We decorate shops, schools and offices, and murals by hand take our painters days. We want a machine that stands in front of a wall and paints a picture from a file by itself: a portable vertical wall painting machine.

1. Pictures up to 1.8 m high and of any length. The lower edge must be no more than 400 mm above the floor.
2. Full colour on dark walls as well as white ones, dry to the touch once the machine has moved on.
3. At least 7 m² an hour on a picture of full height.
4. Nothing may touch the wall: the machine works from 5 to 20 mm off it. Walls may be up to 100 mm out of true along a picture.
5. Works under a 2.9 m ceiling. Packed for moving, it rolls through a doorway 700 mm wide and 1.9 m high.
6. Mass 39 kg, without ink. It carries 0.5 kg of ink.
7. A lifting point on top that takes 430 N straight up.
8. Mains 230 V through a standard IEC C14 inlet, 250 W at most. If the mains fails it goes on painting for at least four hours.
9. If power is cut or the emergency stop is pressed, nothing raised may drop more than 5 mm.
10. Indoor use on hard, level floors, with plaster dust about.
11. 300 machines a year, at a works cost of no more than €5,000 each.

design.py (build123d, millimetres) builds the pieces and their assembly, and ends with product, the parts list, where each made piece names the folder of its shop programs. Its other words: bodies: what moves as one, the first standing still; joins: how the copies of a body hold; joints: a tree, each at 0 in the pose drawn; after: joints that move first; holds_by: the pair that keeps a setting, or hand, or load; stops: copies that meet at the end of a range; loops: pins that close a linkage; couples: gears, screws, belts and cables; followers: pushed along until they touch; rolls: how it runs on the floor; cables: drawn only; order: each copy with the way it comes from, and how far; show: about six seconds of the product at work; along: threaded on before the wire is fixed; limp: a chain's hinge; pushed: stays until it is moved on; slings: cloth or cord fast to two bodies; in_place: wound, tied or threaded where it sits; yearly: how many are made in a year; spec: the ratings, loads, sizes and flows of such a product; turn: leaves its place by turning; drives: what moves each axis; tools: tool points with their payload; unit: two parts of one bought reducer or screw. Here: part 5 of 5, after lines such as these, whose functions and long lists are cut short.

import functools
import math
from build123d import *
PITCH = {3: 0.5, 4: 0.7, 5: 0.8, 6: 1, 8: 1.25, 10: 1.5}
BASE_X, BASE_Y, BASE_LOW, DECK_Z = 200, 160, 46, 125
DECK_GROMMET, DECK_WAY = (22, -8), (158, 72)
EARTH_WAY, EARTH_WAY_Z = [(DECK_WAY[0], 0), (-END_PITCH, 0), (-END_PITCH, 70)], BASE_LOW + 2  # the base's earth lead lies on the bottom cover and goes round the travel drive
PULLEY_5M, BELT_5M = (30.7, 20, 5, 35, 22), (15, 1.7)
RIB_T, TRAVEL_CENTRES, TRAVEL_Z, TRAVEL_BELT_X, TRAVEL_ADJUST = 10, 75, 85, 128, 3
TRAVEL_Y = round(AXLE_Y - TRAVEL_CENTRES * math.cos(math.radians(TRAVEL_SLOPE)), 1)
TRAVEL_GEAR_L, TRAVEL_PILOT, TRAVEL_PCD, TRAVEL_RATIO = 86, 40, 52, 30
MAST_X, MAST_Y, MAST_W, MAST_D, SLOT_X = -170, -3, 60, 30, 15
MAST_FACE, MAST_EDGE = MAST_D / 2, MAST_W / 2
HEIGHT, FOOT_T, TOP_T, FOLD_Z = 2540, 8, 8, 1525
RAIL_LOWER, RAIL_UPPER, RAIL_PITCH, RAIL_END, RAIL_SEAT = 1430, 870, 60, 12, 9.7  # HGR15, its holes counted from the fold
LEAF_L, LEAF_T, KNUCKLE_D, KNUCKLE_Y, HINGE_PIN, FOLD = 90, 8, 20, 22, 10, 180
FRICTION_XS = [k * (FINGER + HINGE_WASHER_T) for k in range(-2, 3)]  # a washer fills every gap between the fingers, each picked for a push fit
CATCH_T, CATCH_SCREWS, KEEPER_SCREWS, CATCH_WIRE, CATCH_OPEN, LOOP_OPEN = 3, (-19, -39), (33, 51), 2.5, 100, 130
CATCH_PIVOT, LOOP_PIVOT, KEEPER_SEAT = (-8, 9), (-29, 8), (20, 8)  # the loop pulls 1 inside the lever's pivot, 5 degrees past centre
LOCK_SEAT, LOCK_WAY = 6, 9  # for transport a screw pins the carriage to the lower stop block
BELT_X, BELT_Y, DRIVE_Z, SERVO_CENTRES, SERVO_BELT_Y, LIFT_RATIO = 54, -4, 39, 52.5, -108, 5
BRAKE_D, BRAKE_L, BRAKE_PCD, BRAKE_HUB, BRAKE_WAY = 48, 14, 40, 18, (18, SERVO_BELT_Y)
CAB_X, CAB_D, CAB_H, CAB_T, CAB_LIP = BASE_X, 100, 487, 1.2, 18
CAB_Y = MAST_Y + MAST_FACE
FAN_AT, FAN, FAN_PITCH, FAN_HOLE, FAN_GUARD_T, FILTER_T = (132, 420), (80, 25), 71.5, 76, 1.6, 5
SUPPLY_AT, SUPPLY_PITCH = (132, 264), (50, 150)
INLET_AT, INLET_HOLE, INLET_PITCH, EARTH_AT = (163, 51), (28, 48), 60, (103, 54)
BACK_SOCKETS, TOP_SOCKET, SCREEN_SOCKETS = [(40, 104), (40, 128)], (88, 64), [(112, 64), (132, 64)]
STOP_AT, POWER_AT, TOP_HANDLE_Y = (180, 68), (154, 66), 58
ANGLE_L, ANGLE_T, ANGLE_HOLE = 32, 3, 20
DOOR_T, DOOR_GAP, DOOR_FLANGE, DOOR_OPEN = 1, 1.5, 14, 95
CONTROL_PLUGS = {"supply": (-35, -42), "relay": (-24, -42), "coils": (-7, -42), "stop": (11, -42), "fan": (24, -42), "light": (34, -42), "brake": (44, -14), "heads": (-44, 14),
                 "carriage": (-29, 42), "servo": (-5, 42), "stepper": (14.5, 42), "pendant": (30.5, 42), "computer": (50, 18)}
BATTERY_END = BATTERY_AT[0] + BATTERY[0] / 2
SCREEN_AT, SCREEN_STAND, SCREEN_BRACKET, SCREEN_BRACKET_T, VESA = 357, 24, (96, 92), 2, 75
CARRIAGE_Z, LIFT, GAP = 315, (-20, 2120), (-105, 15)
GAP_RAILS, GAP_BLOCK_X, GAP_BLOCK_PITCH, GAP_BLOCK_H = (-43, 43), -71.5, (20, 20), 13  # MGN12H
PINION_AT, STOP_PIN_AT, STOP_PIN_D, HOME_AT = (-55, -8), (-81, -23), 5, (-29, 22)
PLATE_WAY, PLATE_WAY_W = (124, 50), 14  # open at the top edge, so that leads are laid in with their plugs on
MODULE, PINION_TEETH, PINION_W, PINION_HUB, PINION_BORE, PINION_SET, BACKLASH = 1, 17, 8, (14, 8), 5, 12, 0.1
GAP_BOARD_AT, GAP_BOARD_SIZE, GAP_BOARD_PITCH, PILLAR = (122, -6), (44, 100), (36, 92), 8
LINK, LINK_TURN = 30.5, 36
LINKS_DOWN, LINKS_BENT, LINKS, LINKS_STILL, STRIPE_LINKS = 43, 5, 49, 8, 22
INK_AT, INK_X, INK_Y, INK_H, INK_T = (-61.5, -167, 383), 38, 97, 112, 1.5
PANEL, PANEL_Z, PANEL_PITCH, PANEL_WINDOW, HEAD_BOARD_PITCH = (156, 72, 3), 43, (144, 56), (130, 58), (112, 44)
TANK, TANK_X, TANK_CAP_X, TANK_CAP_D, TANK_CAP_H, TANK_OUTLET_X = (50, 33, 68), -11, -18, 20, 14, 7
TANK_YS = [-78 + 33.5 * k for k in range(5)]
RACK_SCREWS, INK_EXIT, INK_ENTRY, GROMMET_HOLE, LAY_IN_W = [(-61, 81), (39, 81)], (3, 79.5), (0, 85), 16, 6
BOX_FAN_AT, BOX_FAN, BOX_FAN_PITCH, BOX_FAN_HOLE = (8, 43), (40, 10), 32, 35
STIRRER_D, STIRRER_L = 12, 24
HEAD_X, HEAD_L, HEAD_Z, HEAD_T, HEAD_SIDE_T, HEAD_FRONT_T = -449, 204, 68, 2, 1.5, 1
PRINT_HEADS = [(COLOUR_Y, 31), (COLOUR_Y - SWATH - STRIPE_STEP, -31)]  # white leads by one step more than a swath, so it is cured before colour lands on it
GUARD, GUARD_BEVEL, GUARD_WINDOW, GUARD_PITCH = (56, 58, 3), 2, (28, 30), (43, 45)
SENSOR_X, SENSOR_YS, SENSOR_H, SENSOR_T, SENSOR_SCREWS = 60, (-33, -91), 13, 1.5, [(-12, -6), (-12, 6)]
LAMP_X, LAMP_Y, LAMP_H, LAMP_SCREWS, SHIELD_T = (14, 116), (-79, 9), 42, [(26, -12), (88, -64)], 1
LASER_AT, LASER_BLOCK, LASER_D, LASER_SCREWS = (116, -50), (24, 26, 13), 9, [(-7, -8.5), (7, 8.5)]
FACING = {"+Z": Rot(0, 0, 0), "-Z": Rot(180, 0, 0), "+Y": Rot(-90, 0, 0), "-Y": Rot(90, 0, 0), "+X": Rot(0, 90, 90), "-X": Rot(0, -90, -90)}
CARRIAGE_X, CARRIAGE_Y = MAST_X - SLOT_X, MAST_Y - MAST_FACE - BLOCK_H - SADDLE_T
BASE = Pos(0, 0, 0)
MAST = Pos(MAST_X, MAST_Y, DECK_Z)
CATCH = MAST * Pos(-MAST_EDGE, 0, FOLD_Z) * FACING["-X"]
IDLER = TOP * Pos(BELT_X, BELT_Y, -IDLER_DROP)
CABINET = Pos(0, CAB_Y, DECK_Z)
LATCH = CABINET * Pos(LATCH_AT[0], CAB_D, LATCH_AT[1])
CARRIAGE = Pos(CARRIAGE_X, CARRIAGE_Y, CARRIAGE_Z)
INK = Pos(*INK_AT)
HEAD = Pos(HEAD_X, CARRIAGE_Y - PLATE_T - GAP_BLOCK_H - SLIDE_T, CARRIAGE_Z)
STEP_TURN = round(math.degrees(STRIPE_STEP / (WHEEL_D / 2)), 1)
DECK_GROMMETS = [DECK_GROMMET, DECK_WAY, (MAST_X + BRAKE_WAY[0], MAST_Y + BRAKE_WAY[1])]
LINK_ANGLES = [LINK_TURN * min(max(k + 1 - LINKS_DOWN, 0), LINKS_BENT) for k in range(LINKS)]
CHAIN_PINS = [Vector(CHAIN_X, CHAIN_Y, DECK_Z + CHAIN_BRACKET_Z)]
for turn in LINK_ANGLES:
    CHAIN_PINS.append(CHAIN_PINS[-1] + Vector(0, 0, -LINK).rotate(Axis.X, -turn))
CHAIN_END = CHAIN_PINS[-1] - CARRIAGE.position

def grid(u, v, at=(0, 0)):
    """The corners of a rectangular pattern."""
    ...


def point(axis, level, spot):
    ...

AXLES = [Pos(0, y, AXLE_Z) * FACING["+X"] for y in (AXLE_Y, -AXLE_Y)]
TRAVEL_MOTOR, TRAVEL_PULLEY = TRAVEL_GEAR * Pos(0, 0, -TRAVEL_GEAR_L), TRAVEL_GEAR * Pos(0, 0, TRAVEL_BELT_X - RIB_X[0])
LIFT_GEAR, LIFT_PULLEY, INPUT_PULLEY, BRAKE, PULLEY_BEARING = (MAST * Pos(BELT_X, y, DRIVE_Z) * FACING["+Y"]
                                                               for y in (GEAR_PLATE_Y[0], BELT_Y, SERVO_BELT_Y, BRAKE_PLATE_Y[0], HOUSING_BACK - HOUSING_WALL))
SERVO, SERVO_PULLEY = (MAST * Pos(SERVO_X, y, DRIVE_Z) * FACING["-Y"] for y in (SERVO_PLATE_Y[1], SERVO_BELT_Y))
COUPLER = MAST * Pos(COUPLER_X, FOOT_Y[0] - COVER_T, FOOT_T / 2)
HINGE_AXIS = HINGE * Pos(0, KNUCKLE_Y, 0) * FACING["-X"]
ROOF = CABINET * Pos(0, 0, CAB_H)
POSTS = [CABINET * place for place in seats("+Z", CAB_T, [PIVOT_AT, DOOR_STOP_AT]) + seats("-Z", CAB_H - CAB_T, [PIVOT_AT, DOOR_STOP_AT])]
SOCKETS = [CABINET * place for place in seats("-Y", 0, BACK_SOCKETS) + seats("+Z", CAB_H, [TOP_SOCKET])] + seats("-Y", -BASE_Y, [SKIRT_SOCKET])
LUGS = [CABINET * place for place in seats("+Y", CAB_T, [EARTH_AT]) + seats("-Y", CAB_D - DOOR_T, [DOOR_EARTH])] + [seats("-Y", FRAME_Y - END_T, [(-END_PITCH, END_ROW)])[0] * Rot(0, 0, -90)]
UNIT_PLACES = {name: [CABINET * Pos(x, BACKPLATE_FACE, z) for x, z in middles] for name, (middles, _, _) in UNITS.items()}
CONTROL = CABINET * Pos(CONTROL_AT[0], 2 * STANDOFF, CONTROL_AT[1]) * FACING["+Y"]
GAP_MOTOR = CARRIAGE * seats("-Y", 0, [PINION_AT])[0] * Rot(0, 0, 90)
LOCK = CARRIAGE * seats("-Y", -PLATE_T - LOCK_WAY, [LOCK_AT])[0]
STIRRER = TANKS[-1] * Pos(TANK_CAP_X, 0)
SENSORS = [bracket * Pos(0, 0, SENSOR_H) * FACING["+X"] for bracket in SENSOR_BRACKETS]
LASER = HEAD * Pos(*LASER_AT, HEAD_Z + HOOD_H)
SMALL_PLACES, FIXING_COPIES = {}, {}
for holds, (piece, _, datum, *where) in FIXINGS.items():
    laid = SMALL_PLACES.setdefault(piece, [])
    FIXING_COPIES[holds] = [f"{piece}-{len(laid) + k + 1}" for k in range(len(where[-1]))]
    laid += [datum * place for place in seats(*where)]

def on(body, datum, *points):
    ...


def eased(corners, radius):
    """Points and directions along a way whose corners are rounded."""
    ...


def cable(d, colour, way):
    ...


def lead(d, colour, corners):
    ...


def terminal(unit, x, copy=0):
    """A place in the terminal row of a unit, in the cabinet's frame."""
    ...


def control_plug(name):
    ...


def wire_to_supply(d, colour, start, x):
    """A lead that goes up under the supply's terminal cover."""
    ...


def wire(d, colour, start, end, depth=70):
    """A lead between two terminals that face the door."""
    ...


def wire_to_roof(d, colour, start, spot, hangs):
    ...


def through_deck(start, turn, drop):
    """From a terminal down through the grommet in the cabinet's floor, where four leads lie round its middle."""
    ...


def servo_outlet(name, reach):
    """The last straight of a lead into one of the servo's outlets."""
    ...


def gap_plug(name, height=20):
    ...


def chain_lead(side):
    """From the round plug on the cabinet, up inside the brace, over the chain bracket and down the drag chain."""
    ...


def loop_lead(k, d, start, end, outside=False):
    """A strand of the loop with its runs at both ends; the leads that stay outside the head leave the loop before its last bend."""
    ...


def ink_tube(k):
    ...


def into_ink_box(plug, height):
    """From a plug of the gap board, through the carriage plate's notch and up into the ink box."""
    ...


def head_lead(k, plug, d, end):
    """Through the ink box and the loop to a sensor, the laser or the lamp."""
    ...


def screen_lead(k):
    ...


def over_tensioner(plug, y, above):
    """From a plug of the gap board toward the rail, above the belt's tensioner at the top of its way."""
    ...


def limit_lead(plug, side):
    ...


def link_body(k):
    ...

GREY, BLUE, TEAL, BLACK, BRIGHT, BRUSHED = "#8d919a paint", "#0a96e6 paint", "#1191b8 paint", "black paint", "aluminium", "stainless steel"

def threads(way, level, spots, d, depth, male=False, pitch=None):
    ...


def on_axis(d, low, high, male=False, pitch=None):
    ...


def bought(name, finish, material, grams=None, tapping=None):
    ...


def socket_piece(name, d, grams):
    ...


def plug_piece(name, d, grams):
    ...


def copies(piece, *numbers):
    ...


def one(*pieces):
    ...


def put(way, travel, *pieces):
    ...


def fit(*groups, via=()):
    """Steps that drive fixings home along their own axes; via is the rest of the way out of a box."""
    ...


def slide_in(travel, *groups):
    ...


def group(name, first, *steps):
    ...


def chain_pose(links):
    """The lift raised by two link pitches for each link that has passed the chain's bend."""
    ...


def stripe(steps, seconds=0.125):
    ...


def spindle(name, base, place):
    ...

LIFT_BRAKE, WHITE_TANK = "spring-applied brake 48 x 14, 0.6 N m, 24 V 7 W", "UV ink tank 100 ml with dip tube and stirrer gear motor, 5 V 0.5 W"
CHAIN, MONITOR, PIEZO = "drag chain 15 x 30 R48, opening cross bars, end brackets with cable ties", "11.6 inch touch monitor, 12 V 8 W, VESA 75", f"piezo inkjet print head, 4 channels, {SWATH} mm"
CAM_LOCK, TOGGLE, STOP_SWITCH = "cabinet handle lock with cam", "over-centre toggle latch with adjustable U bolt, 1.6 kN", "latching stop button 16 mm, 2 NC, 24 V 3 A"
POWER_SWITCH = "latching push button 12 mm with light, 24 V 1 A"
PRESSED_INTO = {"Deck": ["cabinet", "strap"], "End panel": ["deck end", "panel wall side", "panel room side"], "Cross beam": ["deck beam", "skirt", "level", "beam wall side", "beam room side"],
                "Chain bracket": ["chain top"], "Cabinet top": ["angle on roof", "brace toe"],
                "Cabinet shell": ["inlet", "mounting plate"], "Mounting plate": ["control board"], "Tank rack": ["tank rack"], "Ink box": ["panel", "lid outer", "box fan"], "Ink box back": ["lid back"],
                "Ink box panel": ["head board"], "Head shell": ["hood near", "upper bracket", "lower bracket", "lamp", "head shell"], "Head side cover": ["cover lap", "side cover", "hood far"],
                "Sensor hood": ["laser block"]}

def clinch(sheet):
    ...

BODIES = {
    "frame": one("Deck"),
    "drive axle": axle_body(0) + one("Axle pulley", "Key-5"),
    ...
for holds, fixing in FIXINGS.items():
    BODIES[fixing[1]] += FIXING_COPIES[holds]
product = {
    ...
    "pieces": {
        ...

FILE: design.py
        "Servo coupler": bought("in-line motor connector, 4 ways, 20 A, with mounting ear", "white plastic", "PA6", 10),
        "Fan": bought("fan 80 x 25, 24 V 2 W", "black plastic", "PBT-GF30", 80, threads("+Z", 25, grid(FAN_PITCH, FAN_PITCH), 4, 25)),
        "Fan guard": bought("wire finger guard 80 mm", "chrome", "steel"),
        "Fan filter": bought("framed foam filter 80 mm with screw holes", "black plastic", "PA6", 10),
        "Ink box fan": bought("fan 40 x 10, 24 V 1.5 W", "black plastic", "PBT-GF30", 15),
        "Ink box fan guard": bought("wire finger guard 40 mm", "chrome", "steel"),
        "Ink box fan filter": bought("framed foam filter 40 mm with screw holes", "black plastic", "PA6", 3),
        "Power supply": bought("enclosed power supply 115/230 V to 48 V 350 W, with terminal cover", BRIGHT, "aluminium", 760, threads("-Y", 0, grid(*SUPPLY_PITCH), 4, 6)),
        "Mains inlet": bought("IEC C14 inlet with switch, 5 A fuse and insulating boot, 250 V", "black plastic", "PA6", 40),
        "Earth lug": bought("earth ring terminal M5", "nickel", "copper"),
        # No plug fits another's socket
        "Servo socket": socket_piece("M12 power panel socket, S-coded, 3 poles and earth, 16 A", 16, 14),
        "Servo plug": plug_piece("M12 power plug, S-coded, screened, 16 A, with cord clamp", 16, 24),
        "Round socket": socket_piece("round panel socket 16 mm, 4 contacts, 7 A", 16, 12),
        "Round plug": plug_piece("round cable plug 16 mm, 4 contacts, 7 A, with cord clamp", 16, 20),
        "Carriage socket": socket_piece("round panel socket 20 mm, 15 contacts, 5 A", 20, 18),
        "Carriage plug": plug_piece("round cable plug 20 mm, 15 contacts, 5 A, with cord clamp to 12 mm", 20, 32),
        "Pendant socket": socket_piece("round panel socket 16 mm, 5 contacts, 5 A", 16, 12),
        "Socket cap": plug_piece("dust cap for a round socket 16 mm", 16, 8),
        "Screen plug": bought("M12 panel connector with moulded plug", "black plastic", "PA6", 15, on_axis(12, -14, 0, True, 1)),
        "Stop button": bought(STOP_SWITCH, "black plastic", "PA6", 18, on_axis(16, -30, 0, True, 1)),
        "Stop button cap": bought(STOP_SWITCH, "#b01828 plastic", "PC", 2),
        "Power button": bought(POWER_SWITCH, "nickel", "brass", 10, on_axis(12, -20, 0, True, 1)),
        "Power button cap": bought(POWER_SWITCH, "nickel", "brass", 1),
        "Battery": bought("lithium battery pack 48 V 15 Ah with protection, thermistor and 20 A fuse", "#27408b plastic", "ABS", 3200),  # 13 x 3 cells of size 21700
        "Battery charger": bought("DC UPS module 48 V 20 A, with 2 A step-up charger for 13 lithium cells, load priority set to 4 A, changeover and on/off input", BRIGHT, "aluminium", 260),
        "Computer": bought("fanless six-core computer, 12 V 15 W", BLACK, "aluminium", 420),
        "Servo drive": bought("servo drive 48 V, live down to 24 V, 7 A, 21 A peak, with stop input and 10 mF built in", BLACK, "aluminium", 350),
        "Stepper driver": bought("stepper driver 48 V 4.2 A, input up to 70 V", BLACK, "aluminium", 230),
        "Converter 24 V": bought("DC converter 48 V to 24 V 10 A", BRIGHT, "aluminium", 280),
        "Converter 12 V": bought("DC converter 48 V to 12 V 5 A", BRIGHT, "aluminium", 150),
        "Stop relay": bought("flange relay, 24 V coil, two contacts 60 V 30 A and a mirror contact", "black plastic", "PBT-GF30", 85),
        "Precharge resistor": bought("aluminium-housed resistor 47 ohm", BRIGHT, "aluminium", 30),
        "Screen": bought(MONITOR, "#242426 plastic", "ABS", 620, threads("-Z", 0, grid(VESA, VESA), 4, 8)),
        "Screen glass": bought(MONITOR, "#1479dc plastic", "glass", 150),
        "Head board": bought("driver module for two piezo heads, 24 V 20 W, with heat sink", "green plastic", "FR4", 70),
        "Ink tank": bought("UV ink tank 100 ml with vented cap and dip tube", "black plastic", "HDPE"),
        "White ink tank": bought(WHITE_TANK, "black plastic", "HDPE", 28),
        "Stirrer": bought(WHITE_TANK, BRUSHED, "stainless steel", 7),
        "Nozzle cap": bought("light-tight print head cap with magnet and syringe port", "black plastic", "PP", 20),
        "Print head": bought(PIEZO, "black plastic", "PPS-GF40", 70),
        "Nozzle face": bought(PIEZO, "brass", "stainless steel", 5),
        "Damper": bought("self-sealing UV ink damper, holds a slight vacuum at the nozzles", "black plastic", "PP", 4),
        "White ink manifold": bought("ink manifold, one to four", "black plastic", "PP", 4),
        "Wall sensor": bought("ultrasonic distance sensor M12 x 1, 24 V", "nickel", "brass", 25, on_axis(12, -16, 40, True, 1)),
        "Laser": bought("cross-line laser module 9 mm, 5 V 1 mW", BLACK, "brass", 8),
        "Curing lamp": bought("UV LED curing lamp 395 nm, 24 V 40 W, with heat sink, fan and filter", BLACK, "aluminium", 230),
    },
    "bodies": BODIES,
    "joins": [
        *[[name, sheet + "-1", "press"] for sheet, groups in PRESSED_INTO.items() for holds in groups for name in FIXING_COPIES[holds + " nuts"]],
        *[[name, "Door-1", "press"] for name in FIXING_COPIES["door studs"]], [FIXING_COPIES["stay stud"][0], "Handle backing-1", "press"],
        *[[name, "Brace-1", "crimp"] for name in FIXING_COPIES["screen bracket nuts"]],
        *[[f"Tyre-{k}", f"Wheel hub-{k}", "overmould"] for k in range(1, 5)],
        *[[f"Axle bearing inner ring-{k + 1}", f"Axle-{k // 2 + 1}", "press"] for k in range(4)],
        *[[f"Idler bearing inner ring-{k}", "Idler shaft-1", "press"] for k in (1, 2)],
        ["Idler bearing inner ring-3", "Lift gear output-1", "press"],
        *[[name, "Nozzle plate-1", "press"] for name in copies("Print head dowel", 4)],
        # Retaining compound, cured with the cones seated, the latch shut and the rails clamped in line
        *[[name, mast, "glue"] for piece, mast in (("Joint pin", "Lower mast-1"), ("Joint bush", "Upper mast-1")) for name in copies(piece, 2)],
        *[[f"Chain link-{k + 1}", f"Chain link-{k}" if k else "Chain fixed end-1", "linked"] for k in range(LINKS_STILL)],  # hinged like the rest, but always straight
        ["Stop pin-1", "Carriage plate-1", "press"],
        ["Magnet-1", "Slide plate-1", "glue"], ["Slit edging-1", "Brace-1", "glue"],
        ["Notch edging-1", "Carriage plate-1", "glue"], ["Belt rest-1", "Chain bracket-1", "glue"], ["Cable clip-1", "Lower mast-1", "glue"],
        ["Cap plate-1", "Door-1", "glue"], *[[name, "Cap plate-1", "magnet"] for name in copies("Nozzle cap", 2)],
        # Dampers and manifold push onto their spigots by hand, on seals of their own
        *[[f"Damper-{k + 1}", f"Print head-{k // 4 + 1}", "press"] for k in range(8)],
        *[[f"Damper-{k}", "White ink manifold-1", "press"] for k in range(5, 9)],
        # TIG welds, made before the powder coat
        ["Cabinet top-1", "Cabinet shell-1", "weld"], ["Cabinet floor-1", "Cabinet shell-1", "weld"], ["Brace-1", "Brace foot-1", "weld"], ["Ink box back-1", "Ink box-1", "weld"],
        ["Ink box partition-1", "Ink box-1", "weld"],
        *[[f"Door post-{k + 1}", ("Cabinet floor-1", "Cabinet top-1")[k // 2], "weld"] for k in range(4)],
    ],
    "joints": [
        {**spindle("drive axle", "frame", AXLES[0]), "name": "travel"},
        spindle("idle axle", "frame", AXLES[1]),
        spindle("travel pulley", "frame", TRAVEL_PULLEY),
        spindle("travel rotor", "frame", TRAVEL_MOTOR),
        {"name": "lift", "type": "slide", "on": "frame", "moves": "carriage", "at": [CARRIAGE_X, MAST_Y - MAST_FACE - 7.5, CARRIAGE_Z], "axis": [0, 0, 1], "range": LIFT},
        spindle("lift pulley", "frame", LIFT_PULLEY),
        spindle("lift input", "frame", INPUT_PULLEY),
        spindle("lift rotor", "frame", SERVO_PULLEY),
        {"name": "gap", "type": "slide", "on": "carriage", "moves": "head", "at": [CARRIAGE_X + GAP_BLOCK_X, CARRIAGE_Y - 16, CARRIAGE_Z], "axis": [-1, 0, 0], "range": GAP},
        spindle("gap rotor", "carriage", GAP_MOTOR),
        spindle("stirrer", "carriage", STIRRER),
        {"name": "transport lock", "type": "screw", "on": "carriage", "moves": "transport lock", "at": list(LOCK.position), "axis": [0, 1, 0], "pitch": PITCH[6],
         "range": [0, 360 * LOCK_WAY / PITCH[6]], "after": chain_pose(LIFT[0] / (2 * LINK))},
        {"name": "mast latch", "type": "hinge", "on": "frame", "moves": "mast latch", "at": list((CATCH * Pos(0, *CATCH_PIVOT)).position), "axis": [0, 1, 0], "range": [0, CATCH_OPEN],
         "holds_by": ["Mast latch loop-1", "Mast latch keeper-1"]},
        {"name": "latch loop", "type": "hinge", "on": "mast latch", "moves": "latch loop", "at": list((CATCH * Pos(0, *LOOP_PIVOT)).position), "axis": [0, -1, 0], "range": [0, LOOP_OPEN]},
        {"name": "fold", "type": "hinge", "on": "frame", "moves": "upper mast", "at": list(HINGE_AXIS.position), "axis": [-1, 0, 0], "range": [0, FOLD],
         "after": {"mast latch": CATCH_OPEN, "latch loop": LOOP_OPEN}, "holds_by": ["Friction washer-2", "Hinge leaf-2"]},
        spindle("idler", "upper mast", IDLER * FACING["+Y"]),
        {"name": "door", "type": "hinge", "on": "frame", "moves": "door", "at": list(POSTS[0].position), "axis": [0, 0, 1], "range": [0, DOOR_OPEN], "after": {"door latch": 90}},
        {"name": "door latch", "type": "hinge", "on": "door", "moves": "door latch", "at": list(LATCH.position), "axis": [0, -1, 0], "range": [0, 90], "holds_by": ["Door latch-1", "Door latch handle-1"]},
        *[{"name": link_body(k), "type": "hinge", "on": link_body(k - 1), "moves": link_body(k), "at": list(CHAIN_PINS[k]), "axis": [-1, 0, 0], "limp": True,
           "range": [-LINK_TURN, 0] if LINK_ANGLES[k] > LINK_ANGLES[k - 1] else [-1, LINK_TURN]} for k in range(LINKS_STILL, LINKS)],
    ],
    "loops": [{"between": [link_body(LINKS - 1), "carriage"], "at": list(CHAIN_PINS[-1]), "axis": [1, 0, 0]}],
    "stops": [*[{"joint": "lift", "at": end, "between": ["Stop bar-1", f"Buffer-{k + 1}"]} for k, end in enumerate(LIFT)],
              *[{"joint": "gap", "at": end, "between": [name, "Stop pin-1"]} for end, name in zip(GAP, FIXING_COPIES["gap stops"])],
              {"joint": "fold", "at": 0, "between": ["Upper mast-1", "Lower mast-1"]},
              {"joint": "fold", "at": FOLD, "between": ["Upper mast-1", "Fold buffer-1"]},
              {"joint": "mast latch", "at": 0, "between": ["Mast latch lever-1", "Mast latch-1"]},
              {"joint": "door", "at": 0, "between": ["Door-1", FIXING_COPIES["door stop 0"][0]]}],
    "slings": [["Door stay-1", "frame", "door"]],
    "followers": [{"joint": "latch loop", "between": ["Mast latch loop-1", "Mast latch keeper-1"], "pushed": True}],
    "couples": [
        {"follows": "travel pulley", "drive": "travel", "between": ["Travel pulley-1", "Axle pulley-1"], "belt": "Travel belt-1"},
        {"follows": "travel rotor", "drive": "travel pulley", "ratio": TRAVEL_RATIO, "between": ["Travel gear input-1", "Travel gear output-1"], "unit": True},
        {"follows": "lift pulley", "drive": "lift", "ratio": -360 / (PULLEY_5M[1] * PULLEY_5M[2]), "between": ["Lift pulley-1", "Belt clamp-1"], "belt": "Lift belt-1"},
        {"follows": "idler", "drive": "lift pulley", "between": ["Lift pulley-2", "Lift pulley-1"], "belt": "Lift belt-1"},
        {"follows": "lift input", "drive": "lift pulley", "ratio": LIFT_RATIO, "between": ["Lift gear input-1", "Lift gear output-1"], "unit": True},
        {"follows": "lift rotor", "drive": "lift input", "between": ["Servo pulley-1", "Input pulley-1"], "belt": "Servo belt-1"},
        {"follows": "gap rotor", "drive": "gap", "ratio": -360 / (math.pi * MODULE * PINION_TEETH), "between": ["Pinion-1", "Rack-1"]},
    ],
    # Both wheels of an axle are keyed to it, so that the machine runs straight
    "rolls": {"along": [0, 1, 0], "wheels": [["travel", "Tyre-1"], ["travel", "Tyre-2"], ["idle axle", "Tyre-3"], ["idle axle", "Tyre-4"]], "driven_by": "travel"},
    "drives": [
        {"joint": "travel", "by": ["Travel motor-1", "Travel rotor-1"], "rated": 5, "peak": 10, "speed": 88},  # rated by the belt; at the peak the tyres slip
        {"joint": "lift", "by": ["Lift servo-1", "Lift rotor-1"], "rated": 180, "peak": 480, "speed": 500, "brake": True},
        {"joint": "gap", "by": ["Gap motor-1", "Gap rotor-1"], "rated": 35, "peak": 45, "speed": 50},
        {"joint": "stirrer", "by": ["White ink tank-1", "Stirrer-1"], "rated": 0.02, "peak": 0.06, "speed": 600},
    ],
    "tools": [{"on": "Nozzle plate-1", "at": list((HEAD * Pos(-GUARD[2], sum(y for y, _ in PRINT_HEADS) / 2, 0)).position), "payload_kg": 0.5}],  # the ink, which rides in the ink box
    "spec": {"grams": 39000, "size": [None, None, HEIGHT], "volts": 230, "watts": 250, "loads": [{"on": "Handle-2", "newtons": 430, "way": [0, 0, 1]}]},
    # Rails. Mains, 5 A fuse: inlet to supply. 48 V, 7.3 A from the supply or 20 A from the battery, through the charger's changeover: stop relays and converters.
    #   The charger takes only what the loads leave of 4 A from the supply. On a full battery the rail stands at 54.6 V.
    #   48 V behind both stop relays: servo drive (6 A, limited to 16 A), stepper driver (3 A). 12 V, 5 A: computer, screen.
    #   24 V, 10 A, to the control board, which fuses each branch: its logic, fan and relay coils (1 A); head board and its fan (1.5 A);
    #   behind both relays' second contacts, the brake (0.5 A) and the gap board (4 A), which fuses the lamp (2.5 A) and the sensors (0.5 A) again.
    # Lift servo: three phases and earth, 4 x 1 mm2 screened, from the servo drive by the lower back socket and the white coupler.
    #   Its encoder: a screened lead of its own, through the base to the servo drive. The brake: the control board's brake output, through the base.
    # Travel motor: stepper driver, by the upper back socket. Pendant socket, fan, the power button's light: plugs of the control board.
    # Power button: the charger's on/off input, which cuts the whole 48 V rail.
    # Stop button: each of its two contacts lies in the coil of one relay; either cuts all drives and the lamp, and the brake closes. They stay off until reset
    #   on the screen, which needs both mirror contacts shut. The second relay closes 2.5 s after the first, when the resistor across it has charged the drives with 1 A.
    #   Either contact, or a dead 24 V, also drops the servo drive's stop input: the drive then halts the lift on its own 10 mF while the brake closes.
    #   If the 48 V rail dies, the 10 mF first hold up the 24 V through the closed relays, which is too slow: the drive still needs a diode ahead of it.
    # Limit sensors: normally closed, on cores of their own from the gap board's plugs to the servo drive's limit inputs, so a broken lead stops the lift.
    # Gap motor (1.5 A), home sensor, wall sensors, laser, lamp, stirrer: a plug each on the gap board, fed by the top socket, brace and drag chain. No lead crosses the fold.
    # Heads: head board; the chain's second cable brings its 24 V, the print data and the servo drive's encoder pulses, which time the drops.
    # Top socket: 24 V twice, their return, link 2, limits 2, print data 4, encoder pulses 4.
    # The two mains leads have a second sleeve from the inlet's boot to the supply's terminal cover; the earth points are masked from the paint.
    "cables": [
        wire_to_supply(4, "brown", [(INLET_AT[0] + 7, y, INLET_AT[1] + z) for y, z in ((30, 12), (46, 12), (46, 45))], 38),
        wire_to_supply(4, "blue", [(INLET_AT[0] - 7, y, INLET_AT[1] + z) for y, z in ((30, 12), (46, 12), (46, 45))], 28),
        wire(3, "green", (INLET_AT[0], 30, INLET_AT[1] - 12), (EARTH_AT[0], CAB_T + 4, EARTH_AT[1] - 12), 50),
        wire_to_supply(3, "green", [(EARTH_AT[0], y, EARTH_AT[1] - 10) for y in (CAB_T + 4, 25)], 18),
        lead(3, "green", on("frame", CABINET, (EARTH_AT[0], CAB_T + 4, EARTH_AT[1] - 14), (EARTH_AT[0], 60, EARTH_AT[1] - 14), (70, 60, 142), (-176, 62, 138), (-176, 62, 162))
             + on("door", LUGS[1], (0, 12, 32), (0, 12, 4))),

        lead(3, "green", through_deck((EARTH_AT[0] + 1, CAB_T + 4, EARTH_AT[1] - 12), 90, DECK_Z - EARTH_WAY_Z) + on("frame", BASE, *[(x, y, EARTH_WAY_Z) for x, y in EARTH_WAY])
             + on("frame", LUGS[2], (0, 12, 30), (0, 12, 4))),
        wire_to_supply(4, "red", [terminal("Battery charger", 44), Vector(terminal("Battery charger", 44)) + (0, 32, 0), (SUPPLY_AT[0] - 30, 89, 132)], -30),
        lead(5, "red", on("frame", CABINET, (BATTERY_END, 76, 100), (BATTERY_END + 24, 76, 100), (BATTERY_END + 24, 82, 142))
             + on("frame", CABINET * Pos(terminal("Battery charger", 20)), (0, 25, 0), (0, 0, 0))),
        wire(5, "red", terminal("Battery charger", 32), terminal("Stop relay", 12), 77),
        wire(4, "red", terminal("Battery charger", 8), terminal("Converter 24 V", 22), 74),
        lead(2.5, "black", on("frame", CABINET * Pos(terminal("Battery charger", -10)), (0, 0, 0), (0, 24, 0))
             + on("frame", CABINET, (POWER_AT[0] + 3, POWER_AT[1], 400), (POWER_AT[0] + 3, POWER_AT[1], CAB_H - 20))),
        wire(5, "red", terminal("Stop relay", -2), terminal("Stop relay", 12, 1), 72),
        *[wire(2.5, "red", terminal("Stop relay", x, k), terminal("Precharge resistor", -2 * x), 64) for k, x in enumerate((-7, 7))],
        wire(5, "red", terminal("Stop relay", -13, 1), terminal("Servo drive", 42), 76),
        wire(4, "red", terminal("Stop relay", -8, 1), terminal("Stepper driver", 42)),
        wire(4, "red", terminal("Converter 24 V", 15), terminal("Converter 12 V", 22), 64),
        wire(4, "orange", terminal("Converter 24 V", -5), control_plug("supply")),
        *[wire(4, "orange", terminal("Stop relay", x, k), control_plug(name), 80) for k, (x, name) in enumerate(((5, "coils"), (0, "relay")))],
        wire(3, "orange", terminal("Stop relay", -12), terminal("Stop relay", 4, 1), 66),
        wire(4, "yellow", terminal("Converter 12 V", -22), terminal("Computer", 44)),
        lead(4, "grey", on("frame", CABINET, terminal("Computer", 25), (terminal("Computer", 25)[0], 76, terminal("Computer", 25)[2]))
             + on("frame", CONTROL * Pos(CONTROL_PLUGS["computer"]), (28, 0, 56), (28, 0, 7), (0, 0, 7))),
        wire(4, "grey", control_plug("servo"), terminal("Servo drive", -10), 82),
        wire(4, "grey", control_plug("stepper"), terminal("Stepper driver", -10), 88),
        lead(6, "black", on("frame", CABINET * Pos(terminal("Servo drive", 22)), (0, 0, 0), (0, 25, 0))
             + on("frame", CABINET * Pos(point("Y", 0, BACK_SOCKETS[0])), (2, 66, 40), (2, 66, 0), (0, 10, 0))),
        wire(5, "black", terminal("Stepper driver", 26), (BACK_SOCKETS[1][0], 10, BACK_SOCKETS[1][1]), 72),
        lead(3, "orange", through_deck(control_plug("brake"), 180, 25) + on("frame", BASE, (DECK_WAY[0] - 3.5, DECK_GROMMETS[2][1], 100), (*DECK_GROMMETS[2], 100))
             + on("frame", MAST, (*BRAKE_WAY, 13), (BRAKE_WAY[0], -138, 13), (BRAKE_WAY[0], -138, DRIVE_Z), (BELT_X - BRAKE_D / 2, -138, DRIVE_Z))),
        lead(4.5, "black", through_deck(terminal("Servo drive", -28), 0, 32) + on("frame", BASE, (DECK_WAY[0] + 3.5, DECK_GROMMET[1], 93))
             + on("frame", Pos(DECK_GROMMET), (3, 0, 93), (3, 0, 150)) + on("frame", BASE, (37, -62, 128), (14, -119, 128), (-56, -148, 128), (-84, -157, 146), (-125, -160, 154))
             + servo_outlet("encoder", 124)),
        wire(3, "black", control_plug("fan"), (FAN_AT[0], CAB_T + 25, FAN_AT[1]), 50),
        wire_to_roof(3, "red", control_plug("stop"), STOP_AT, 30),
        wire_to_roof(2.5, "black", control_plug("light"), POWER_AT, 20),
        wire_to_roof(5, "grey", control_plug("carriage"), (TOP_SOCKET[0] + 3, TOP_SOCKET[1]), 10),
        wire_to_roof(5, "grey", terminal("Computer", 5), (TOP_SOCKET[0] - 3, TOP_SOCKET[1]), 10),
        wire_to_roof(3, "orange", control_plug("heads"), (TOP_SOCKET[0], TOP_SOCKET[1] - 4), 10),
        wire_to_roof(3, "grey", terminal("Servo drive", 5), (TOP_SOCKET[0], TOP_SOCKET[1] + 4), 10),
        wire_to_roof(4, "black", terminal("Computer", -15), SCREEN_SOCKETS[0], 14),
        wire_to_roof(4, "yellow", terminal("Converter 12 V", -10), SCREEN_SOCKETS[1], 14),
        lead(4, "grey", through_deck(control_plug("pendant"), 270, 15) + on("frame", BASE, (DECK_WAY[0], -60, 110)) + on("frame", SOCKETS[3], (0, 0, -60), (0, 0, -10))),
        cable(7, "black", eased(on("frame", SOCKETS[0], (0, 0, 36), (0, 0, 62)) + on("frame", BASE, (45, -68, 129), (20, -125, 129), (-60, -156, 133))
                                + on("frame", COUPLER, (60, -5, 11), (20, -5, 11)), 45)),
        lead(7, "black", on("frame", COUPLER, (-20, -5, 11), (-100, -5, 14)) + on("frame", MAST, (-112, -108, 40)) + servo_outlet("power", 36)),
        lead(6, "black", on("frame", SOCKETS[1], (0, 0, 36), (0, 0, 72)) + on("frame", BASE, (42, -70, 140), (-5, -105, 131), (-45, -60, 131), (-25, -20, 152))
             + on("frame", Pos(DECK_GROMMET), (-2.5, 0, 152), (-2.5, 0, TRAVEL_Z)) + on("frame", BASE, (-25, DECK_GROMMET[1], TRAVEL_Z), (-25, TRAVEL_Y - 28.5, TRAVEL_Z))),
        cable(2, "black", eased(on("frame", ROOF, (TOP_SOCKET[0] - 10, TOP_SOCKET[1], 32), (62, 34, 40), (-35, 22, 72), (-55, 20, 8), (MAST_X + SLOT_X + 5, ANGLE_HOLE, 4.2)), 30)),
        limit_lead("lower limit", -1), limit_lead("upper limit", 1), screen_lead(0), screen_lead(1),
        cable(5, "#c9cacd", chain_lead(1) + eased(on("carriage", Pos(CHAIN_PINS[-1]), (3, -2, 14))
                                                  + on("carriage", CARRIAGE, *[(PLATE_WAY[0] + 3, y, PLATE_WAY[1]) for y in (CHAIN_END.Y - 2, PILLAR + 19)]) + gap_plug("supply", 19)[::-1], 15.5)),
        cable(5, "#c9cacd", chain_lead(-1) + eased(on("carriage", Pos(CHAIN_PINS[-1]), (-3, -2, 14), (-3, -2, 38))
                                                   + on("carriage", INK, (-2, INK_ENTRY[1] - 3, -10), (-2, INK_ENTRY[1] - 3, 22), (25, INK_ENTRY[1] + 2, PANEL_Z), (25, 48, PANEL_Z)), 16)),
        lead(3, "black", over_tensioner("motor", 14, 8) + on("carriage", CARRIAGE, (55, 3.2, -2), (-22, 3.2, -2), (-34, 6, -2))),
        lead(2, "black", over_tensioner("home", 14, 11) + on("carriage", CARRIAGE, (55, 2.2, 2), (-27, 2.2, 2), (-27, 28, 2), (HOME_AT[0], 28, HOME_AT[1]), (HOME_AT[0], 14, HOME_AT[1]))),
        lead(3, "black", into_ink_box("stirrer", 102) + on("carriage", INK, (TANK_CAP_X, TANK_YS[-1] + 16, 102), (TANK_CAP_X, TANK_YS[-1] + STIRRER_D / 2, 102))),
        lead(3, "black", on("carriage", INK, (25, 48, PANEL_Z + 10), (25, 84, PANEL_Z + 10), (BOX_FAN_AT[0], 86, PANEL_Z + 5), (BOX_FAN_AT[0], INK_Y, PANEL_Z + 5))),
        *[ink_tube(k) for k in range(5)],
        *[loop_lead(1 + k, 3, on("carriage", INK, (25, -48, PANEL_Z + 6 - 12 * k), (25, -66, PANEL_Z + 6 - 12 * k), (23, -66, 81)),
                    on("head", HEAD * Pos(0, *spot), (125, 24, 12), (50, 20, 12), (38, 18.5, 12))) for k, spot in enumerate(PRINT_HEADS)],
        head_lead(0, "upper sensor", 2.5, on("head", HEAD, (222, SENSOR_YS[0], HEAD_Z + SENSOR_H)) + on("head", SENSORS[0], (0, 0, 52))),
        head_lead(1, "lower sensor", 2.5, on("head", HEAD, (240, -64, -84), (200, SENSOR_YS[1], -HEAD_Z - SENSOR_H)) + on("head", SENSORS[1], (0, 0, 52))),
        head_lead(2, "laser", 3, on("head", LASER, (100, 0, -5), (55, 0, 24), (30, 0, LASER_BLOCK[2] / 2), (15, 0, LASER_BLOCK[2] / 2))),
        head_lead(3, "lamp", 3, on("head", HEAD, (222, sum(LAMP_Y) / 2, -90), (LAMP_X[1], sum(LAMP_Y) / 2, -90))),
    ],
    "order": [
        {"put": one("Wall side plate")},
        group("drive axle", ["Axle-1"], put("+Z", 10, "Key-5"), put("+X", 140, "Axle pulley"), *fit("axle pulley")),
        put("+X", 70, "@drive axle"), put("+X", 70, "Axle-2"),
        group("travel drive", ["Travel gearbox", "Travel gear output", "Travel gear input"], put("-X", 30, "Travel motor", "Travel rotor"), *fit("travel motor"),
              put("+X", 45, "Travel motor plate"), *fit("travel gearbox"), put("+X", 30, "Travel pulley"), *fit("travel pulley")),
        put("+Z", 90, "@travel drive"), {"put": one("Travel belt"), "in_place": "wound"},  # the endless belt is slipped over the free axle end
        group("end panel", ["End panel"], *clinch("End panel"), put("+Y", 10, "Handle-1"), *fit("handle washers", "base handle", "base earth"), put("-Y", 15, "Earth lug-3"), *fit("base earth nut")),
        group("cross beam", ["Cross beam"], *clinch("Cross beam")),
        put("+Y", 50, "@end panel"), put("-Y", 50, "@cross beam"), *fit("motor plate"), put("+X", 70, "Room side plate"),
        *fit("panel wall side", "panel room side", "beam wall side", "beam room side"),
        *[put(way, 60, f"Axle bearing inner ring-{k + 1}", f"Axle bearing outer ring-{k + 1}") for k, way in enumerate(("+X", "-X") * 2)], *fit("bearing retainers"),
        *[step for k, way in enumerate(("+X", "-X") * 2) for step in (
            put(way, 55, f"Wheel spacer-{k + 1}"), put("+Z", 10, f"Key-{k + 1}"),
            group(f"wheel {'abcd'[k]}", [f"Wheel hub-{k + 1}"], {"put": [f"Tyre-{k + 1}"], "in_place": "poured"}), put(way, 55, f"@wheel {'abcd'[k]}"), *fit(f"wheel washer {k}", f"wheel nut {k}"))],
        group("deck", ["Deck"], *clinch("Deck"), put("+Z", 10, *copies("Deck grommet", 3))),
        {"put": ["@deck"], "path": [[0, 0, 90]]}, put("+Z", 10, "Spirit level"), *fit("deck", "deck in cabinet", "deck end", "deck beam", "skirt", "level"),
        put("-Y", 20, "Blind grommet", "Pendant socket"), *fit("pendant socket"), put("-Y", 15, "Socket cap"),
        group("servo", ["Lift servo", "Lift rotor"], put("-Y", 25, "Servo pulley"), *fit("servo pulley")),
        group("lift drive", ["Servo plate"], put("+Y", 55, "Lift gearbox", "Lift gear output", "Lift gear input"),
              put("+Y", 45, "Gearbox plate"), *fit("lift gearbox"),
              put("-Y", 45, "Input pulley"), *fit("input pulley"), {"put": one("Servo belt"), "in_place": "wound"},  # hung loose on the flanged pulley
              put("+Y", 40, "@servo"), *fit("servo"),  # its plain pulley enters the belt endwise
              put("+Y", 35, "Lift pulley-1"), *fit("lift pulley"),
              put("+Y", 10, "Idler bearing inner ring-3", "Idler bearing outer ring-3"), put("+Y", 35, "Pulley housing"), *fit("pulley housing"),
              put("-Y", 20, "Brake plate"), put("-Y", 20, "Lift brake", "Lift brake disc"), *fit("brake", "brake hub")),
        group("lower mast", ["Lower mast"], put("+Z", RAIL_LOWER + 10, "Lower nut strip"), *slide_in(1460, "lower stop", "lower limit", "angle on mast", "brace", "chain bracket", "lower leaf", "mast latch"),
              put("-Y", 20, "Lower rail", "Stop block-1"), put("+Z", 20, "Buffer-1", *copies("Joint pin", 2)), put("-Y", 20, "Limit magnet-1"), *fit("lower rail", "lower stop", "lower limit"),
              put("+Y", 20, "Hinge leaf-1", "Cable clip"), *fit("lower leaf"), put("-Z", 10, "Mast foot"), *fit("mast"), put("-Y", 170, "@lift drive"), *fit("drive plates"),
              put("-Y", 170, "Drive cover"), put("-Y", 15, "Servo coupler"), *fit("drive cover wall side", "drive cover room side", "coupler")),
        put("+Z", 20, "@lower mast"), *fit("mast foot"),
        group("nozzle plate", ["Nozzle plate"], put("+X", 15, *copies("Print head dowel", 4)), put("+X", 20, "Print head-1", "Nozzle face-1"), put("+X", 20, "Print head-2", "Nozzle face-2"),
              put("-X", 10, *copies("Nozzle guard", 2)), *fit("print heads", "guards"), put("+X", 15, *copies("Damper", 8)), put("+X", 15, "White ink manifold")),
        group("side cover", ["Head side cover"], *clinch("Head side cover"), put("+X", 10, "Grommet-3")),
        group("hood", ["Sensor hood"], *clinch("Sensor hood"), put("+Z", 10, "Laser block"), *fit("laser block"), put("-X", 35, "Laser"), *fit("laser")),
        group("head box", ["Head shell"], *clinch("Head shell"), put("+Z", 10, "Sensor bracket-1"), put("-Z", 10, "Sensor bracket-2", "Lamp shield"), put("-Z", 50, "Curing lamp"),
              *fit("upper bracket", "lower bracket", "lamp"), put("+X", 30, *copies("Wall sensor", 2)), *fit(*[f"sensor {k} {way}" for k in (0, 1) for way in ("+Z", "-Z")])),
        group("gap slide", ["Slide plate"], put("+Y", 15, *copies("Gap rail", 2), "Rack", "Magnet"), *fit("gap rails", "rack", "gap stops"), put("+X", 65, *copies("Gap block", 2))),
        group("gap drive", ["Gap motor", "Gap rotor"], put("-Y", 25, "Pinion"), *fit("pinion")),
        group("carriage", ["Carriage plate"], put("+Y", 25, "Stop pin", "Home sensor"), put("+Y", 30, "@gap drive"), *fit("gap motor"), put("+Y", 45, "Saddle"), put("+Y", 45, "Stop bar", *copies("Lift block", 2)),
              *fit("lift blocks", "stop bar"), put("+X", 25, *copies("Limit sensor", 2)), put("+Y", 45, "Belt anchor", "Belt tensioner"), *fit("belt anchors", "belt tension"),
              put("-Y", 10, *copies("Box arm", 2)), put("-Y", 30, "Transport lock screw"), put("+Z", 25, "Notch edging"), *fit("box arms", "gap board pillars"),
              put("+Y", 60, "Gap board"), *fit("gap board"), put("-Y", 25, "@gap slide"), *fit("gap blocks"), put("+Y", 75, "Gap motor cover", "Gap board cover"), *fit("covers +Z", "covers -Z")),
        put("+Z", 1430, "@carriage"),
        group("idler", ["Top plate"], put("-Z", 10, *copies("Idler cheek", 2)), *fit("cheeks"), put("-Z", 70, "Lift pulley-2"), put("+Y", 60, "Idler shaft", "Belt keeper pin"), *fit("idler pulley"),
              *[step for k, way in ((1, "+Y"), (2, "-Y")) for step in (put(way, 10, f"Idler bearing inner ring-{k}", f"Idler bearing outer ring-{k}"), put(way, 15, f"Bearing plate-{k}"))],
              *fit("bearing plate 0", "bearing plate 1")),
        group("upper mast", ["Upper mast"], put("+Z", 890, "Upper nut strip"), *slide_in(890, "upper leaf", "keeper", "upper limit", "upper stop"),
              put("-Y", 20, "Upper rail", "Stop block-2"), put("-Z", 20, "Buffer-2", *copies("Joint bush", 2)), put("-Y", 20, "Limit magnet-2"), put("+Y", 20, "Hinge leaf-2"),
              put("-X", 10, "Mast latch keeper"), *fit("upper rail", "upper stop", "upper limit", "upper leaf", "keeper"), put("+Z", 90, "@idler"), *fit("top plate")),
        put("+Z", 25, "@upper mast"), put("+Y", 25, *copies("Friction washer", len(FRICTION_XS)), "Thrust washer-1"), put("+X", 80, "Hinge pin"),
        put("-X", 20, "Thrust washer-2"), put("-X", 20, "Hinge disc spring"), *fit("hinge pin"),
        {"put": one("Mast latch", "Mast latch lever", "Mast latch grip", "Mast latch loop"), "path": [[0, 0, 4], [-20, 0, 0]]}, *fit("mast latch"),
        {"put": one("Lift belt"), "in_place": "threaded"}, put("+Y", 40, *copies("Belt clamp", 2)), *fit("belt clamps"),
        group("ink box", ["Ink box"], *clinch("Ink box"), put("-X", 80, "Ink box partition"), put("-X", 10, "Ink box back"), *clinch("Ink box back"),
              put("+Y", 15, "Ink box fan"), put("+Y", 15, "Ink box fan filter"), put("+Y", 15, "Ink box fan guard"), *fit("box fan")),
        put("+Z", 10, "@ink box"), *fit("ink box"),
        group("tank rack", ["Tank rack"], *clinch("Tank rack")),
        put("+Z", 115, *copies("Ink tank", 4)), put("+Z", 115, "White ink tank", "Stirrer"), put("+Z", 50, "@tank rack"), *fit("tank rack"), put("-Y", 10, "Grommet-1"), put("+Z", 115, "Grommet-2"),
        group("panel", ["Ink box panel"], *clinch("Ink box panel"), put("-X", 10, "Head board"), *fit("head board")),
        put("+X", 25, "@panel"), *fit("panel"), put("+Z", 30, "Ink box lid"), *fit("lid outer", "lid back"),
        put("-Y", 10, "@head box"), *fit("head shell", "head skew"), put("-X", 100, "@nozzle plate"), *fit("nozzle plate above", "nozzle plate below"), put("-Y", 110, "@side cover"),
        put("-Y", 10, "Head front cover"), put("+Z", 30, "@hood"), *fit("side cover", "front cover", "cover lap", "hood far", "hood near"),
        group("cabinet floor", ["Cabinet floor"], put("+Z", 25, *copies("Door post", 1, 2))),
        group("cabinet top", ["Cabinet top"], put("-Z", 25, *copies("Door post", 3, 4)), *clinch("Cabinet top")),
        group("handle backing", ["Handle backing"], *fit("stay stud")),
        group("cabinet", ["Cabinet shell"], *clinch("Cabinet shell"), put("-Z", 25, "@cabinet floor"), put("+Z", 25, "@cabinet top"),
              put("+Y", 110, "Fan"), {"put": one("Power supply"), "path": [[0, 15, 0], [-15, 0, 0], [0, 100, 0]]}, put("-Y", 40, "Fan filter"), put("-Y", 40, "Fan guard", "Mains inlet", "Servo socket", "Round socket"),
              *fit("fan", "supply", "inlet", "back sockets", "earth"), put("+Y", 110, "Earth lug-1"), *fit("earth nut"),
              put("+Z", 40, "Stop button", "Stop button cap"), put("+Z", 40, "Power button", "Power button cap"), put("+Z", 50, "Handle-2", "Carriage socket", *copies("Screen plug", 2)),
              {"put": ["@handle backing"], "path": [[0, 0, -CAB_LIP], [0, 110, 0]]}, *fit("top handle", via=[[0, CAB_D, 0]]), *fit("top socket", "stop button", "screen sockets", "power button")),
        {"put": ["@cabinet"], "path": [[0, 0, 10], [0, 200, 0]]}, *fit("cabinet", via=[[0, 0, 15], [0, CAB_D, 0]]), put("+Y", 20, "Mast angle"), *fit("angle on roof", "angle on mast"),
        group("brace", ["Brace foot"], put("+Z", 10, "Brace"), put("+Y", 10, "Slit edging"), *fit("screen bracket nuts"),
              put("+X", 20, "Screen bracket"), *fit("screen bracket"), put("+X", 20, "Screen", "Screen glass"), *fit("screen")),
        put("+Z", 40, "@brace"), *fit("brace toe"), *fit("brace", "brace heel", via=[[0, CAB_D, 0]]), put("+Y", 10, "Fold buffer"),
        {"put": one("Battery"), "path": [[0, 0, 25], [0, 100, 0]]}, {"put": one("Battery strap"), "path": [[0, 0, 25], [0, 100, 0]]}, *fit("strap", via=[[0, CAB_D, 0]]),
        group("electrics", ["Mounting plate"], *clinch("Mounting plate"), put("+Y", 20, *[name for unit, places in UNIT_PLACES.items() for name in copies(unit, len(places))], "Control board"), *fit("units", "control board")),
        put("+Y", 100, "@electrics"), *fit("mounting plate"), put("-Y", 15, "Servo plug", "Round plug"), put("+Z", 15, "Carriage plug"),
        group("chain bracket", ["Chain bracket"], *clinch("Chain bracket"), put("+Z", 15, "Belt rest")),
        {"put": ["@chain bracket"], "path": [[2, 0, 0], [0, 0, -30], [0, 40, 0]]}, *fit("chain bracket"), put("-Y", 30, "Chain fixed end"), *fit("chain top"),
        put("-Y", 30, "Chain block"), put("-Y", 30, "Chain moving end"), *fit("chain end"), *[{"put": [name], "in_place": "opened"} for name in copies("Chain link", LINKS)],
        group("door", ["Door"], *fit("door studs"), put("-Y", 10, "Cap plate"), put("-Y", 15, "Earth lug-2", "Eye nut-1", *copies("Nozzle cap", 2)), *fit("door earth nut"), put("+Y", 15, "Door latch", "Door latch handle"),
              put("-Y", 10, "Door latch cam"), *fit("door latch", "latch washer", "latch cam")),
        *fit("door stop 0", "door stop 1", via=[[0, 40, 0]]), {"put": ["Eye nut-2"], "path": [[0, 0, -CAB_LIP], [0, 60, 0]]},
        {"put": ["@door"], "turn": {"at": [CAB_X - CAB_LIP, CAB_Y + CAB_D - CAB_T, 0], "axis": [0, 0, -1], "angle": 4}, "path": [[-12, 0, 0], [0, 40, 0]]},
        put("-Z", 110, "Pivot screw-1"), put("+Z", 30, "Pivot screw-2"), {"put": one("Door stay"), "in_place": "tied"}, put("-Z", 50, "Bottom cover"), *fit("bottom"),
    ],
    # Each step along the wall takes 0.8 s, two whole swings of the mast with the carriage up, so that it leaves the mast at rest
    # The way down is slowed to 400 mm/s, so that the servo can stop the carriage within 5 mm
    "show": [{"move": {"gap": -50, "stirrer": 540}, "seconds": 1}, {"move": {"gap": 10, "travel": 100, "stirrer": 1080}, "seconds": 1.2}, *stripe(range(1, STRIPE_LINKS + 1)),
             {"move": {"travel": 100 + STEP_TURN}, "seconds": 0.8}, *stripe(range(STRIPE_LINKS)[::-1], 0.155), {"move": {"travel": 100 + 2 * STEP_TURN, "gap": 0}, "seconds": 0.8}],
}
